**Hand-over after the visit to the genetics teaching labs**

They want a 96-well cooling rack with a lid for PCR tubes, to replace the ice buckets on their benches. It sits in the freezer overnight, then on the bench with no ice, cable or batteries.

**Use**
- It holds 0.2 ml tubes, strips of eight or one 96-well plate (outline 127.76 × 85.48 mm), 12 × 8 at 9.00 mm to suit their pipettes.
- Tubes are 21 mm long with a round tip and a 17° outside cone, 4.5 mm across at 6 mm above the tip, and no wider than 6.2 mm above the cone. Caps rise up to 2.5 mm above the rim.
- Samples stay under 10 °C for two hours in a 25 °C room, lid on between additions.
- Staff must see, without an instrument, that it is getting too warm before it reaches 10 °C. They also want to see the tubes with the lid on.
- Caps are pressed shut in the rack, with up to 30 N on one tube.

**Limits**
- Closed, at most 160 × 115 × 50 mm and 250 g, ready to use.
- Racks stack two high in the freezer without sliding off.
- It is frozen to −20 °C every working day for two years, about 500 times.
- It is washed in soapy water and wiped with 70% ethanol or dilute bleach. No steam.
- Gloved hands must be able to take it apart for washing, without tools.

**Business**
- 30,000 a year. Factory cost should stay under €4, or they go back to ice.
- The maker is a plastics moulder. Its tools open in one straight line, with no sliding cores, and one person does the assembly.

---

## Two hours of cold in 250 g

A cold body of about 120 × 78 × 23 mm has 0.028 m² of surface. At an assumed 5 W/m²K with the lid on, a 25 °C room puts in 0.028 × 5 × 25 = 3.5 W. Two hours then take 25 kJ.

| Cold store | Heat absorbed | Verdict |
|---|---|---|
| Aluminium block | 250 g × 0.9 J/gK × 30 K = 6.8 kJ, using the whole mass limit | lasts about half an hour |
| Gel pack under a separate tube plate | enough | an air gap between pack and tubes |
| Sealed block of water gel, with the wells hanging in it | 99 g × 300 J/g = 30 kJ | chosen |

At 3.5 W, 30 kJ lasts 2.4 hours. In a 21 °C room it is nearly three. In the freezer the same surface gives up 0.028 × 5 × 20 = 2.8 W, so the gel refreezes in about three hours of the night.

## Keeping the room's heat out

A bare block would sweat on the bench and chill the hands. I put it in a separate footed base, with air around it. Above the base's ledge, 6 mm separates the block's walls from the corner walls. The base's floor has its underside 8.5 mm above the bench, and its ribs clear the bench by 5 mm.

Foam in the side gap would conduct a little more than still air (0.035 against 0.026 W/mK), but it would block the radiation that about doubles the heat crossing an open gap. It would also add a piece and hold wash water. The cost aim settles it: air.

The block lies loose in the base and the lid loose on its ledge, so both lift out for washing.

## Seating the tube

The well has the tube's 17° cone, starting at 6.3 mm diameter, 2 mm below the deck. The tube's 4.5 mm gauge diameter meets it 8 mm down, so the tip stops at 14 mm. The well is 15 mm deep: the cone bears, not the tip. The mouth is 6.4 mm with a 0.5 mm lead-in.

The rim stands 7 mm above the deck. The lid's underside is 10.1 mm above the deck, or 9.6 mm at the centre, where it bulges under the gate. That leaves at least 2.6 mm for a cap.

The wells have 0.8 mm walls and closed ends. Webs 0.9 mm thick and 7.5 mm deep join them under the 1.2 mm deck and help carry the push on a cap. Their cells also keep gel up against the deck.

## Ice needs 9% more room

Freezing adds about 9 ml.

| Answer | Consequence |
|---|---|
| Rigid block with trapped air | To hold the rise to 1 bar takes 18 ml of air, so the block must grow by that much. 1 bar on 118 × 76 mm still pushes with 900 N |
| Thin bottom that moves | Little air needed; chosen |

The bottom is a 0.9 mm pan on a fold, inside a stiffer rim. Averaged over 118 × 76 mm, 9 ml is 1 mm of movement. I estimate 2.4 mm at the centre and 0.07 bar, both to be tested. Once welded, the pan hangs 5 mm above the base's floor and 1.3 mm below the well tips; its plug clears the floor by 2.6 mm. Nothing is fixed to the wells, so it moves freely.

## Two seams, both in PP

PP resists ethanol, bleach and water, but glues badly. Both seams are therefore shear welds between pieces of the same PP, with 0.35 mm of interference a side and 1.2 mm of travel.

- **Rim:** ultrasonic, inside the block's foot. The melt is 0.35 × 1.2 = 0.42 mm² in section; the trap above it holds 0.4 × 1.2 = 0.48 mm². A tongue on the rim stops the travel.
- **Fill port:** 7 mm bore, in a corner between four wells. A round plug is spun in after filling.

The welded room is 101 ml, of which gel takes 99.

## Dropping in, lifting off, stacking

The block's foot is 127.76 × 85.48 mm and has 0.4 mm of play a side in its seat. A funnel above the seat gives 2.4 mm a side at the ledge. The base's walls stand high at the corners and dip to the ledge at mid-side, where fingers reach 13 mm of the block's wall.

The lid has 0.5 mm of play a side. The top 5 mm of the corner walls slope in by a further 0.8 mm, so the lid can come down 1.6 mm off centre and a tilted lid has more room.

For stacking, the lid's crown is stepped in and 4.3 mm high, the height of the base's feet. The upper rack's feet pass round it with 0.25 mm a side and stand on the shoulder.

## Pieces and tools

At 30,000 a year every piece is injection moulded. In the four opaque pieces the PP is a cold-tough copolymer, because of the −20 °C. Clarified PP, chosen for the lid so that the tubes can be seen, is normally a random copolymer and brittle at that temperature.

| Piece | Material | What moulding asks |
|---|---|---|
| Base | white PP | skirt cored from below to 1.8 mm; grip grooves open upward, so no slides |
| Block shell | PP with colour-change pigment | tapered wells; a foot bore that narrows inward |
| Block bottom | the same PP | central gate on the gel side; radii in the fold |
| Fill plug | the same PP | cored to a cup, round a cross for the driver |
| Lid | clarified PP | polished tool, 1° draft, gate in a dimple |

The pigment changes from purple to pink at 7 °C, over the whole visible block. A stick-on thermometer would read one spot and suffer in the wash.

Bought in: pigment concentrate and the gel's thickener and nucleator. There are no fasteners.

## Assembly by one person

1. Lay the shell deck-down in a nest that backs its foot.
2. Weld in the bottom, dry.
3. Dose gel until it stands in the port, with that corner highest.
4. Spin in the plug; weigh and leak-test.
5. Lower the block into the base.
6. Put on the lid.

## Check against the hand-over

| Target | Verdict |
|---|---|
| 96 wells, 12 × 8 at 9.00 mm | met; each row of eight takes a strip |
| Tube with 2.5 mm cap under the lid | met at nominal sizes, 2.6 mm at the tightest spot; with 0.1 mm to spare, tolerances are to be tested. A well 0.03 mm too narrow uses that up, so the lid must be raised; the height limit leaves 6 mm |
| Plate outline | met above the ledge, 2.4 mm a side; a skirt reaching over 13 mm below the deck enters the funnel, to be tested |
| Under 10 °C for 2 h at 25 °C | to be tested; 2.4 h worked |
| Warning before 10 °C | to be tested; pigment changes at 7 °C |
| Tubes visible | to be tested; the lid is clear, but may mist over when cold |
| 30 N on a cap | to be tested; estimate 10 MPa and 0.3 mm of deck sag when thawed |
| 160 × 115 × 50 mm | met, 141 × 102.5 × 44 mm with the front panel |
| 250 g | met, about 214 g |
| Stacks two high | not shown beyond nominal sizes; held sideways by the 4.3 mm high crown, but at 0.25 mm a side moulding tolerances could keep the feet from passing round it |
| 500 freezes | to be tested; the fold is the risk, at an estimated 18 MPa peak, and so is a knock on the frozen lid |
| Soap, ethanol, bleach | met by PP; pigment fastness to be tested |
| Apart without tools | met, lid and block lift out; gloved fingers get 13 mm of block wall, in openings 51 mm wide at the ledge on the long sides |
| No sliding cores | met; wells, bores, grooves and recesses all open straight up or down |
| One assembler | to be tested; the steps run one after another |
| €4 | not costed; material, machine time and labour must be priced before release. Served by air insulation, one resin family, loose fits and plain tools |

Weak spots still open:
- A capped tube wedges and may need 4 to 10 N to pull, while the block weighs 1.4 N. The other hand must hold the block down, and the instructions must say so; a catch on the base would not replace it, as the whole rack weighs only about 2 N.
- All four block corners are alike, so nothing marks well A1. The shell needs a moulded mark.
- Stacked feet bear on only 0.65 mm of shoulder, and on 0.4 mm at one side if the rack is pushed over. The skirt between the feet comes level with the crown's top, so tolerances decide which bears first. Their sum must be worked out before release, and the lid's step resized to suit.
- The plug's joint has under 0.1 mm² of room for 0.42 mm² of melt. It needs a flash trap like the rim's, not in the model yet; full seating and tightness are then to be tested.
- The lid does not seal, and steam could burst the block, which must carry a "no steam" warning.

## A clear lid that can crack in the freezer

The lid must change to a clear PP grade modified to stay tough at −20 °C, proved by dropping frozen lids; it may cost some clarity and a little money. The model that follows doesn't have this yet and gives the lid as plain PP. Release waits for it.

design.py (build123d, millimetres) builds the pieces and their assembly, and ends with product, the parts list, where each made piece names the folder of its shop programs. Its other words: bodies: what moves as one, the first standing still; joins: how the copies of a body hold; joints: a tree, each at 0 in the pose drawn; after: joints that move first; loose: taken away before the rest moves; stops: copies that meet at the end of a range; order: each copy with the way it comes from, and how far; show: about six seconds of the product at work; carries: the load of its use; yearly: how many are made in a year; spec: the ratings, loads, sizes and flows of such a product; fills: oil, gas, sand, potting or vacuum in a vessel, not drawn.

FILE: design.py
"""96-well PCR cooling rack: a sealed gel block in a footed base, under a clear lid."""
from math import cos, radians, sin, tan

from build123d import *


DRAFT, LEAST_DRAFT = 1, 0.5
LEAN = tan(radians(DRAFT))
LID_PLAY, SEAT_PLAY = 0.5, 0.4  # a side, inside the lid and round the block
ROOT_R = 0.3  # inside corners
ON_END = (Align.CENTER, Align.CENTER, Align.MIN)

# Base
BASE_L, BASE_W, BASE_H, BASE_R = 141, 99, 38, 1
BASE_WALL, LEDGE_Z = 1.8, 19.5
FOOT_H, FOOT_SOLE, FOOT_ROOT = 4.3, 15, 17.5
PAD_L = 18.5  # the grooved face at each corner
SETBACK, SETBACK_RUN = 1, 5  # the skirt between the pads
PANEL_L, PANEL_OUT, PANEL_RUN = 36, 3.5, 12  # the projection at the front
TAB_ROOT, TAB_TOP, TAB_H = 28, 20, 3.3
GRIP_Z, GRIP_DEPTH = 8.5, 0.5
GROOVES, GROOVE_FIRST, GROOVE_PITCH, GROOVE_R = 4, 4.3, 3.65, 0.8
DENT_X, DENT_L = 38.5, 18  # finger dents beside the panel
GUARD_WALL, TUB_R = 2, 2.5  # the corner walls above the ledge
LEAD_H, LEAD_IN = 5, 0.8  # their tops slope in, so that a tilted lid swings clear
LONG_DIP = [(61, BASE_H), (48, 29.9), (36, 27.5), (25.6, LEDGE_Z)]  # top, hollow, shoulder, foot
SHORT_DIP = [(39, BASE_H), (32.5, 30.5), (24, 27.5), (15.5, LEDGE_Z)]
FLOOR_Z, TUB_WALL, SEAT_R = 9.7, 1.2, 0.2  # the tub that seats the block
RIBS, RIB_PITCH, RIB_T, RIB_H = 4, 27, 0.9, 3.5  # under its floor

# Wells: tube 0.2 hole, 96 at pitch 9 (ANSI/SLAS 4)
COLUMNS, ROWS, PITCH = 12, 8, 9
WELL_D, WELL_LIP = 6.4, 0.5
THROAT_D, THROAT_H = 6.3, 2  # the cone starts here: a tube sinks 14 and leaves 3 under the lid for a domed cap
WELL_CONE, WELL_DEPTH, WELL_WALL = 17, 15, 0.8
WEB_T, WEB_H = 0.9, 7.5  # from well to well under the deck

# Block
BLOCK_L, BLOCK_W, BLOCK_BEVEL, BLOCK_R, BLOCK_WALL = 120.6, 78.6, 6.5, 3.5, 1.2
DECK_Z, DECK_EDGE_R = 32.7, 1.5
FLANGE_L, FLANGE_W, FLANGE_H = 127.76, 85.48, 7.62  # the block's foot, taken as a microplate's (ANSI/SLAS 1 and 3)
STOP_Z = FLANGE_H - BLOCK_WALL  # the flange's underside, over the foot's edge

# Shear welds of bottom and plug: the interference a side, the travel over which it melts, and the lead-in's play
SHEAR, WELD_TRAVEL, WELD_PLAY = 0.35, 1.2, 0.1
TRAP_W, TRAP_H = 0.4, 1.2  # room for the flash, ahead of the rim's seam
SEAM_Z = STOP_Z - TRAP_H - WELD_TRAVEL  # the top of the step in the foot's bore
BORE = BLOCK_WALL + LEAN * SEAM_Z  # from the foot's outline, at that step

# Block's bottom and plug
RIM_T, RIM_H, FOLD_R = 1.5, 3.2, 0.5
PAN_L, PAN_W, PAN_R, PAN_H, PAN_T, PAN_SLOPE = 118, 76, 8, 2.7, 0.9, 30
PORT_AT, PORT_D, PORT_H, PORT_MOUTH = (45, 27), 7, 2.4, 0.5
PLUG_D, PLUG_T, DOG_T = 9.4, 0.9, 0.8

# Both are drawn as moulded, at first touch; in welding each moves up by WELD_TRAVEL to its stop
BOTTOM_Z = FLOOR_Z + STOP_Z - RIM_H - WELD_TRAVEL
PLUG_Z = BOTTOM_Z + PAN_H - PORT_H - WELD_TRAVEL

# Lid
LID_L, LID_W, LID_R, LID_TOP_Z = 140, 98, 1.6, 44
LID_WALL, LID_EDGE_R = 1.2, 0.5
LID_H = LID_TOP_Z - LEDGE_Z
STEP, SHOULDER_H = 1.2, LID_H - FOOT_H  # the step takes the feet of a second rack
RECESS_FOOT, RECESS_TOP, RECESS_Z = 40, 44.6, 5.8
NOTCH_FOOT, NOTCH_TOP, NOTCH_H = 29.5, 22.5, 3.8
GUSSET_PITCH, GUSSET_W = 25.5, 1.2
DIMPLE_D, DIMPLE_DEPTH, BULGE_D, GATE_D = 6.5, 0.5, 10, 2

LID_LIFT, BLOCK_LIFT = 150, 30  # the lid comes right away, out of the way of the hand that takes the block


def trapezoid(foot, top, z0, z1):
    """Centred, foot wide at z0 and top wide at z1."""
    with BuildSketch() as sketch:
        Polygon((-foot / 2, z0), (foot / 2, z0), (top / 2, z1), (-top / 2, z1), align=None)
    return sketch.sketch


def edges_at(builder, z):
    """The level edges at height z."""
    return builder.edges().filter_by(Plane.XY).filter_by_position(Axis.Z, z - 0.01, z + 0.01)


def skirt_outline():
    """The base from above: four corner pads, set-back sides and the front panel."""
    x, y = BASE_L / 2, BASE_W / 2
    px, py = x - PAD_L, y - PAD_L
    with BuildSketch() as outline:
        with BuildLine():
            panel = Line((0, -y - PANEL_OUT), (PANEL_L / 2, -y - PANEL_OUT))
            front = Line((PANEL_L / 2 + PANEL_RUN, SETBACK - y), (px - SETBACK_RUN, SETBACK - y))
            side = Line((x - SETBACK, SETBACK_RUN - py), (x - SETBACK, py - SETBACK_RUN))
            back = Line((px - SETBACK_RUN, y - SETBACK), (0, y - SETBACK))
            FilletPolyline((px, -y), (x, -y), (x, -py), radius=BASE_R)
            FilletPolyline((x, py), (x, y), (px, y), radius=BASE_R)
            TangentArc(front @ 0, panel @ 1, tangent=(-1, 0))
            TangentArc(front @ 1, (px, -y), tangent=(1, 0))
            TangentArc(side @ 0, (x, -py), tangent=(0, -1))
            TangentArc(side @ 1, (x, py), tangent=(0, 1))
            TangentArc(back @ 0, (px, y), tangent=(1, 0))
            mirror(about=Plane.YZ)
        make_face()
    return outline.sketch


def arches(reach):
    """The openings between the feet, running out to reach on all four sides."""
    with BuildPart() as part:
        for plane, size in ((Plane.XZ, BASE_L), (Plane.YZ, BASE_W)):
            with BuildSketch(plane):
                add(trapezoid(size - 2 * FOOT_SOLE, size - 2 * FOOT_ROOT, 0, FOOT_H))
            extrude(amount=reach, both=True)
    return part.part


def dip(top, hollow, shoulder, foot):
    """The finger opening in one side of the wall above the ledge."""
    with BuildSketch() as sketch:
        with BuildLine():
            Line((0, top[1]), top)
            sweep_down = ThreePointArc(top, hollow, shoulder)
            TangentArc(shoulder, foot, tangent=sweep_down % 1)
            Line(foot, (0, foot[1]))
            mirror(about=Plane.YZ)
        make_face()
    return sketch.sketch


def tub(levels, grow):
    """A rounded box through levels of (z, length, width), larger by grow a side."""
    with BuildPart() as part:
        for z, length, width in levels:
            with BuildSketch(Plane.XY.offset(z)):
                RectangleRounded(length + 2 * grow, width + 2 * grow, TUB_R + grow)
        loft(ruled=True)
    return part.part


def groove():
    """A round-ended grip groove that rises from z = 0 to the ledge."""
    height = LEDGE_Z - GRIP_Z
    with BuildPart() as part:
        with BuildSketch(Plane.XZ):
            with BuildLine():
                side = Polyline((0, 0), (0, height), (GROOVE_R + LEAN * height, height), (GROOVE_R, GROOVE_R))
                TangentArc(side @ 1, (0, 0), tangent=side % 1)
            make_face()
        revolve()
    return part.part


def make_base():
    """The footed holder: its ledge carries the lid and its floor the block."""
    guard_l, guard_w = (size - 2 * (LID_WALL + LID_PLAY) for size in (LID_L, LID_W))
    seat_l, seat_w = FLANGE_L + 2 * SEAT_PLAY, FLANGE_W + 2 * SEAT_PLAY  # SBS nest
    mouth_l, mouth_w = guard_l - 2 * GUARD_WALL, guard_w - 2 * GUARD_WALL
    seat_flare, guard_flare = 2 * LEAN * FLANGE_H, 2 * tan(radians(LEAST_DRAFT)) * (BASE_H - LEDGE_Z)
    room = [(FLOOR_Z, seat_l, seat_w), (FLOOR_Z + FLANGE_H, seat_l + seat_flare, seat_w + seat_flare),
            (LEDGE_Z, mouth_l, mouth_w), (BASE_H, mouth_l + guard_flare, mouth_w + guard_flare)]
    with BuildPart() as base:
        # Skirt, cored from below, on four feet
        extrude(skirt_outline(), LEDGE_Z, taper=DRAFT)
        with BuildSketch():
            add(skirt_outline())
            offset(amount=-BASE_WALL, kind=Kind.INTERSECTION)
        extrude(amount=LEDGE_Z - BASE_WALL, taper=DRAFT, mode=Mode.SUBTRACT)
        add(arches(BASE_L), mode=Mode.SUBTRACT)

        # Corner walls with their lead-in, and the tub whose funnel leads the block to its seat
        for z, lead in ((LEDGE_Z, 0), (BASE_H - LEAD_H, 0), (BASE_H, LEAD_IN)):
            inset = LEAN * (z - LEDGE_Z) + lead
            with BuildSketch(Plane.XY.offset(z)):
                RectangleRounded(guard_l - 2 * inset, guard_w - 2 * inset, BASE_R)
        loft(ruled=True)
        add(tub([(FLOOR_Z - TUB_WALL, seat_l, seat_w), *room[1:3]], TUB_WALL))
        add(tub(room, 0), mode=Mode.SUBTRACT)
        fillet(edges_at(base, FLOOR_Z), SEAT_R)
        for plane, points in ((Plane.XZ, LONG_DIP), (Plane.YZ, SHORT_DIP)):
            with BuildSketch(plane):
                add(dip(*points))
            extrude(amount=BASE_L, both=True, mode=Mode.SUBTRACT)

        # Ribs under the floor
        with BuildSketch(Plane.XY.offset(FLOOR_Z - TUB_WALL)):
            with GridLocations(RIB_PITCH, 0, RIBS, 1):
                Rectangle(RIB_T, seat_w + TUB_WALL)
        extrude(amount=-RIB_H, taper=DRAFT)

        # Tab on the front panel
        tab_y = -BASE_W / 2 - PANEL_OUT + LEAN * LEDGE_Z + BASE_WALL / 2
        for rise, length in ((0, TAB_ROOT), (TAB_H, TAB_TOP)):
            with BuildSketch(Plane.XY.offset(LEDGE_Z + rise)):
                with Locations((0, tab_y)):
                    Rectangle(length, BASE_WALL - 2 * LEAN * rise)
        loft()

        # Grip grooves and finger dents, open at the ledge
        out = GROOVE_R - GRIP_DEPTH - LEAN * GRIP_Z
        for i in range(GROOVES):
            inset = GROOVE_FIRST + i * GROOVE_PITCH
            for dx, dy in ((-inset, out), (out, -inset)):
                with Locations((0, 0, GRIP_Z)), GridLocations(BASE_L + 2 * dx, BASE_W + 2 * dy, 2, 2):
                    add(groove(), mode=Mode.SUBTRACT)
        for x in (-DENT_X, DENT_X):
            for z in (GRIP_Z, LEDGE_Z):
                with BuildSketch(Plane.XY.offset(z)):
                    with Locations((x, SETBACK - BASE_W / 2 - GRIP_DEPTH)):
                        Ellipse(DENT_L / 2 + LEAN * (z - GRIP_Z), 2 * GRIP_DEPTH + LEAN * z)
            loft(mode=Mode.SUBTRACT)
    return base.part


def block_outline(inset=0):
    """The block from above, where its walls rise from the flange."""
    with BuildSketch() as outline:
        Rectangle(BLOCK_L, BLOCK_W)
        chamfer(outline.vertices(), BLOCK_BEVEL)
        fillet(outline.vertices(), BLOCK_R)
        if inset:
            offset(amount=-inset)
    return outline.sketch


def foot_outline(inset=0):
    """The block's foot from above."""
    with BuildSketch() as outline:
        RectangleRounded(FLANGE_L - 2 * inset, FLANGE_W - 2 * inset, BLOCK_R - inset)
    return outline.sketch


def well(wall=0, lip=0):
    """One well below z = 0, larger by wall: lead-in, throat, the cone that bears the tube, and a ball end clear of its tip."""
    half = radians(WELL_CONE / 2)
    mouth, throat, depth = WELL_D / 2 + wall, THROAT_D / 2 + wall, WELL_DEPTH + wall
    ball = (throat * cos(half) - (depth - THROAT_H) * sin(half)) / (1 - sin(half))
    cone_end = (ball * cos(half), ball * (1 - sin(half)) - depth)
    with BuildPart() as part:
        with BuildSketch(Plane.XZ):
            with BuildLine():
                side = Polyline((0, -depth), (0, 0), (mouth + lip, 0), (mouth, -WELL_LIP), (throat, -THROAT_H), cone_end)
                TangentArc(cone_end, (0, -depth), tangent=side % 1)
            make_face()
        revolve()
    return part.part


def make_block_shell():
    """Deck, walls, flanged foot and 96 closed wells; z = 0 is the foot's lower edge."""
    height = DECK_Z - FLOOR_Z
    ceiling, step = height - BLOCK_WALL, WELD_PLAY + SHEAR
    bore = [(0, BLOCK_WALL), (SEAM_Z - step, BORE), (SEAM_Z, BORE + step), (STOP_Z, BORE + step + LEAN * (STOP_Z - SEAM_Z))]
    with BuildPart() as room:
        with BuildSketch(Plane.XY.offset(STOP_Z)):
            add(block_outline(BLOCK_WALL))
        extrude(amount=ceiling - STOP_Z, taper=DRAFT)
        fillet(edges_at(room, ceiling), ROOT_R)

        # The foot's bore leads the bottom in; the weld starts on its 45 degree step
        for z, inset in bore:
            with BuildSketch(Plane.XY.offset(z)):
                add(foot_outline(inset))
        loft(ruled=True)

        # Wells and webs. The webs carry the push on a cap, and their cells keep the gel up against the deck
        with Locations((0, 0, height)), GridLocations(PITCH, PITCH, COLUMNS, ROWS):
            add(well(wall=WELL_WALL), mode=Mode.SUBTRACT)
        for columns, rows, size in ((COLUMNS, 1, (WEB_T, PITCH * (ROWS - 1))), (1, ROWS, (PITCH * (COLUMNS - 1), WEB_T))):
            with BuildSketch(Plane.XY.offset(ceiling)):
                with GridLocations(PITCH, PITCH, columns, rows):
                    Rectangle(*size)
            extrude(amount=-WEB_H, taper=LEAST_DRAFT, mode=Mode.SUBTRACT)
    with BuildPart() as shell:
        extrude(foot_outline(), FLANGE_H, taper=DRAFT)
        with BuildSketch(Plane.XY.offset(STOP_Z)):
            add(block_outline())
        extrude(amount=height - STOP_Z, taper=DRAFT)
        fillet(edges_at(shell, height), DECK_EDGE_R)
        fillet(edges_at(shell, FLANGE_H), ROOT_R)
        add(room.part, mode=Mode.SUBTRACT)
        with Locations((0, 0, height)), GridLocations(PITCH, PITCH, COLUMNS, ROWS):
            add(well(lip=WELL_LIP), mode=Mode.SUBTRACT)
    return shell.part


def make_block_bottom():
    """A thin pan in a stiff rim: it hangs clear of wells and floor, and swells down as the gel freezes. z = 0 is the rim's underside"""
    edge, neck_z = BORE + WELD_PLAY, PAN_H - PORT_H
    side = PAN_T * tan(radians(45 - PAN_SLOPE / 2))  # keeps the sloping side as thick as the pan
    with BuildPart() as bottom:
        # Rim: the horn bears under it; its tongue leaves the flash trap and stops the weld on the shell's flange
        extrude(foot_outline(edge), RIM_H - TRAP_H)
        chamfer(edges_at(bottom, RIM_H - TRAP_H), SHEAR)
        extrude(foot_outline(edge + SHEAR + TRAP_W), RIM_H, taper=LEAST_DRAFT)
        with BuildSketch(Plane.XY.offset(PAN_T)):
            add(foot_outline(edge + RIM_T))
        extrude(amount=RIM_H, taper=-LEAST_DRAFT, mode=Mode.SUBTRACT)

        # Pan, on a fold that lets its edge give
        for z, inset, mode in ((PAN_T, 0, Mode.ADD), (0, side, Mode.SUBTRACT)):
            with BuildSketch(Plane.XY.offset(z)):
                RectangleRounded(PAN_L - 2 * inset, PAN_W - 2 * inset, PAN_R - inset)
            extrude(amount=PAN_H - PAN_T, taper=PAN_SLOPE, mode=mode)
        fillet(edges_at(bottom, PAN_T) + edges_at(bottom, PAN_H - PAN_T), FOLD_R)

        with BuildSketch(Plane.XY.offset(neck_z)), Locations(PORT_AT):
            Circle(PLUG_D / 2)
        extrude(amount=PORT_H - PAN_T, taper=-DRAFT)
        with Locations((*PORT_AT, neck_z)):
            Cylinder(PORT_D / 2, PORT_H, align=ON_END, mode=Mode.SUBTRACT)
            Cone(PORT_D / 2 + PORT_MOUTH, PORT_D / 2, PORT_MOUTH, align=ON_END, mode=Mode.SUBTRACT)

        # The gate's stub
        with BuildSketch(Plane.XY.offset(PAN_H)):
            Circle(GATE_D / 2)
        extrude(amount=RIM_H - PAN_H, taper=DRAFT)
    return bottom.part


def make_fill_plug():
    """A flanged cup with a pilot, a weld band and a cross for the spin driver; z = 0 is the face that stops on the port"""
    pilot, band, cone_top = PORT_D / 2 - WELD_PLAY, PORT_D / 2 + SHEAR, WELD_TRAVEL + PORT_MOUTH + WELD_PLAY
    with BuildPart() as plug:
        with BuildSketch(Plane.XZ):
            Polygon((0, -PLUG_T), (PLUG_D / 2, -PLUG_T), (PLUG_D / 2, 0), (band, 0), (band, cone_top - band + pilot), (pilot, cone_top),
                    (pilot, PORT_H), (0, PORT_H), align=None)
        revolve()
        with BuildSketch(Plane.XY.offset(-PLUG_T)):
            Circle(pilot - PLUG_T)
            with PolarLocations(0, 2, angular_range=180):
                Rectangle(PORT_D, DOG_T, mode=Mode.SUBTRACT)
        extrude(amount=PORT_H, taper=LEAST_DRAFT, mode=Mode.SUBTRACT)
    return plug.part


def lid_form(inset):
    """The lid as a solid, smaller by inset: skirt, finger recesses and stepped crown."""
    length, width, radius = LID_L - 2 * inset, LID_W - 2 * inset, LID_R - inset / 2
    with BuildPart() as form:
        with BuildSketch():
            RectangleRounded(length, width, radius)
        extrude(amount=SHOULDER_H - inset, taper=DRAFT)
        fillet(edges_at(form, SHOULDER_H - inset), ROOT_R)
        with BuildSketch(Plane.XZ):
            add(trapezoid(RECESS_FOOT + 2 * inset, RECESS_TOP + 2 * inset, RECESS_Z - inset, SHOULDER_H - inset))
        extrude(amount=LID_W, both=True, mode=Mode.SUBTRACT)
        with BuildSketch():
            RectangleRounded(length - 2 * STEP, width - 2 * STEP, radius)
        extrude(amount=LID_H - inset, taper=DRAFT)
        fillet(edges_at(form, LID_H - inset), ROOT_R if inset else LID_EDGE_R)
    return form.part


def notch(reach):
    """The opening in the lid's rim behind the base's tab, running out to reach."""
    with BuildPart() as part:
        with BuildSketch(Plane.XZ):
            add(trapezoid(NOTCH_FOOT, NOTCH_TOP, 0, NOTCH_H))
        extrude(amount=reach)
    return part.part


def gusset():
    """A wedge that fills the step, from the shoulder's edge up to the crown's; it stands out along +y."""
    with BuildPart() as part:
        for z, out in ((SHOULDER_H - LID_EDGE_R, STEP - LID_EDGE_R / 4), (LID_H - LID_EDGE_R, 0)):
            with BuildSketch(Plane.XY.offset(z)):
                with Locations((0, -LID_EDGE_R)):
                    Rectangle(GUSSET_W + 2 * LEAN * (LID_H - z), LID_EDGE_R + out, align=(Align.CENTER, Align.MIN))
        loft()
    return part.part


def make_lid():
    """z = 0 is the rim that rests on the base's ledge."""
    crown_l, crown_w = (size - 2 * (STEP + LEAN * SHOULDER_H) for size in (LID_L, LID_W))
    ceiling = LID_H - LID_WALL
    with BuildPart() as lid:
        add(lid_form(0))
        add(lid_form(LID_WALL), mode=Mode.SUBTRACT)
        add(notch(LID_W), mode=Mode.SUBTRACT)

        # Gussets in the step: four on a long side, three on a short one
        for turn, size, places in ((0, crown_w, (-2, -1, 1, 2)), (90, crown_l, (-1, 0, 1))):
            with Locations(Rot(Z=turn), Rot(Z=turn + 180)), Locations([(k * GUSSET_PITCH, size / 2) for k in places]):
                add(gusset())

        # Dimple round the gate's stub, with a bulge under it that keeps the wall even
        for z, diameter, mode in ((ceiling, BULGE_D, Mode.ADD), (LID_H, DIMPLE_D, Mode.SUBTRACT)):
            with BuildSketch(Plane.XZ):
                with BuildLine():
                    TangentArc((0, z - DIMPLE_DEPTH), (diameter / 2, z), tangent=(1, 0))
                    Polyline((diameter / 2, z), (0, z), (0, z - DIMPLE_DEPTH))
                make_face()
            revolve(mode=mode)
        with BuildSketch(Plane.XY.offset(ceiling)):
            Circle(GATE_D / 2)
        extrude(amount=LID_WALL, taper=DRAFT)
    return lid.part


if __name__ == "__main__":
    assembly = Compound(children=[
        Location((0, 0, 0)) * make_base(),  # Base-1
        Location((0, 0, FLOOR_Z)) * make_block_shell(),  # Block shell-1
        Location((0, 0, BOTTOM_Z)) * make_block_bottom(),  # Block bottom-1
        Location((*PORT_AT, PLUG_Z)) * make_fill_plug(),  # Fill plug-1
        Location((0, 0, LEDGE_Z)) * make_lid(),  # Lid-1
    ])

UP, DOWN = [0, 0, 1], [0, 0, -1]
PINK = "#f0569b plastic"  # the pigment turns purple under 7 C; given in its warm colour
LID_GRIP = [0, STEP - LID_W / 2, LEDGE_Z + SHOULDER_H - RECESS_Z]
BLOCK_GRIP_Z = DECK_Z - 3 * DECK_EDGE_R
BLOCK_GRIP = [0, LEAN * (BLOCK_GRIP_Z - FLOOR_Z - STOP_Z) - BLOCK_W / 2, BLOCK_GRIP_Z]
WELL_AT = [PITCH / 2, PITCH / 2, DECK_Z]
LID_N, BLOCK_N, RACK_N = 0.26, 1.4, 2  # weights
TUBE_IN = 14  # a seated tube's tip, under the deck

product = {
    "name": "96-well PCR tube cooling rack with lid",
    "yearly": 30000,
    "pieces": {
        "Base": {"folder": "base", "material": "PP", "finish": "white plastic"},
        "Block shell": {"folder": "block_shell", "material": "PP", "finish": PINK},
        "Block bottom": {"folder": "block_bottom", "material": "PP", "finish": PINK},
        "Fill plug": {"folder": "fill_plug", "material": "PP", "finish": PINK},
        "Lid": {"folder": "lid", "material": "PP", "finish": "clear"},
    },
    "bodies": {"base": ["Base-1"], "block": ["Block shell-1", "Block bottom-1", "Fill plug-1"], "lid": ["Lid-1"]},
    "joins": [
        ["Block bottom-1", "Block shell-1", "weld"],  # ultrasonic shear weld round the rim, dry, with the foot backed by the nest
        ["Fill plug-1", "Block bottom-1", "weld"],  # spin-welded shear joint, after the gel is dosed
    ],
    "joints": [
        {"name": "lid", "type": "slide", "on": "base", "moves": "lid", "at": [0, 0, LEDGE_Z], "axis": UP, "range": [0, LID_LIFT], "loose": True},
        {"name": "block", "type": "slide", "on": "base", "moves": "block", "at": [0, 0, FLOOR_Z], "axis": UP, "range": [0, BLOCK_LIFT], "loose": True,
         "after": {"lid": LID_LIFT}},  # lid and block lie loose and come right out; the ranges are a hand's lift
    ],
    "stops": [{"joint": "lid", "at": 0, "between": ["Lid-1", "Base-1"]}, {"joint": "block", "at": 0, "between": ["Block shell-1", "Base-1"]}],
    # Ice takes 9 ml more: the pan swells 2.4 into the 5 of air under it, at 0.07 bar.
    "fills": [{"in": "Block shell-1", "of": "water gel", "litres": 0.099}],
    "carries": [{"on": ["Block shell-1"], "newtons": 30}],  # a cap pressed shut
    "order": [
        {"put": ["Base-1"]},
        {"group": "block", "steps": [
            {"put": ["Block shell-1"]},
            {"put": ["Block bottom-1"], "from": DOWN, "travel": 15},  # welded; then the gel is dosed, deck down, until it stands in the port
            {"put": ["Fill plug-1"], "from": DOWN, "travel": 10}]},
        {"put": ["@block"], "from": UP, "travel": BLOCK_LIFT},
        {"put": ["Lid-1"], "from": UP, "travel": 25},
    ],
    "show": [{"move": {"lid": LID_LIFT / 2}, "seconds": 1.5}, {"move": {"block": BLOCK_LIFT}, "seconds": 1.5},
             {"move": {"block": 0}, "seconds": 1.5}, {"move": {"lid": 0}, "seconds": 1.5}],
    "spec": {
        "size": [BASE_L, BASE_W + PANEL_OUT, LID_TOP_Z],
        "grams": 214,
        "mates": [["Block shell-1", "tube 0.2 hole"], ["Block shell-1", "pitch 9"], ["Block shell-1", "wells 96"]],
        "wetted": ["Block shell-1", "Block bottom-1", "Fill plug-1"],  # by the gel; the samples touch only their tubes
        "meets": ["water", "ethanol", "bleach"],
        "range_c": [-20, 25],
        "loads": [{"in": "Block shell-1", "bar": 0.07}],  # the frozen gel
        "acts": [
            {"act": "lift", "mate": "rack", "grip": "Base-1", "at": [BASE_L / 2 - SETBACK, 0, FLOOR_Z], "by": ["weight"],
             "curve": [[0, RACK_N], [50, RACK_N]], "source": "worked"},
            {"act": "plate lid off", "joint": "lid", "from": 0, "to": LID_LIFT, "grip": "Lid-1", "at": LID_GRIP, "hold": "Base-1",
             "by": [["Lid-1", "Base-1"]], "curve": [[0, LID_N], [LID_LIFT, LID_N]], "source": "worked"},
            {"act": "tube into hole", "mate": "tube 0.2", "hold": "Block shell-1", "at": WELL_AT, "by": ["the tube's cone seating in the well"],
             "curve": [[0, 0], [TUBE_IN - 0.5, 0], [TUBE_IN, 2]], "source": "estimate from usual values"},
            {"act": "strip cap", "mate": "cap strip", "hold": "Block shell-1", "at": WELL_AT, "by": ["the cap's bead in the tube"],
             "curve": [[0, 0], [1, 25], [1.6, 10], [2, 30]], "source": "estimate from usual values"},
            {"act": "tube from hole", "mate": "tube 0.2", "hold": "Block shell-1", "at": WELL_AT, "by": ["friction of the cone, wedged by capping"],
             "curve": [[0, 4.4], [0.5, 0.01], [TUBE_IN, 0.01]], "source": "worked"},
            {"act": "block out", "joint": "block", "from": 0, "to": BLOCK_LIFT, "grip": "Block shell-1", "at": BLOCK_GRIP, "hold": "Base-1",
             "by": [["Block shell-1", "Base-1"]], "curve": [[0, BLOCK_N], [BLOCK_LIFT, BLOCK_N]], "source": "worked"},
            {"act": "block in", "joint": "block", "from": BLOCK_LIFT, "to": 0, "grip": "Block shell-1", "at": BLOCK_GRIP, "hold": "Base-1",
             "by": [["Block shell-1", "Base-1"]], "curve": [[BLOCK_LIFT, -BLOCK_N], [0, -BLOCK_N]], "source": "worked"},
            {"act": "plate lid on", "joint": "lid", "from": LID_LIFT, "to": 0, "grip": "Lid-1", "at": LID_GRIP, "hold": "Base-1",
             "by": [["Lid-1", "Base-1"]], "curve": [[LID_LIFT, -LID_N], [0, -LID_N]], "source": "worked"},
        ],
    },
}
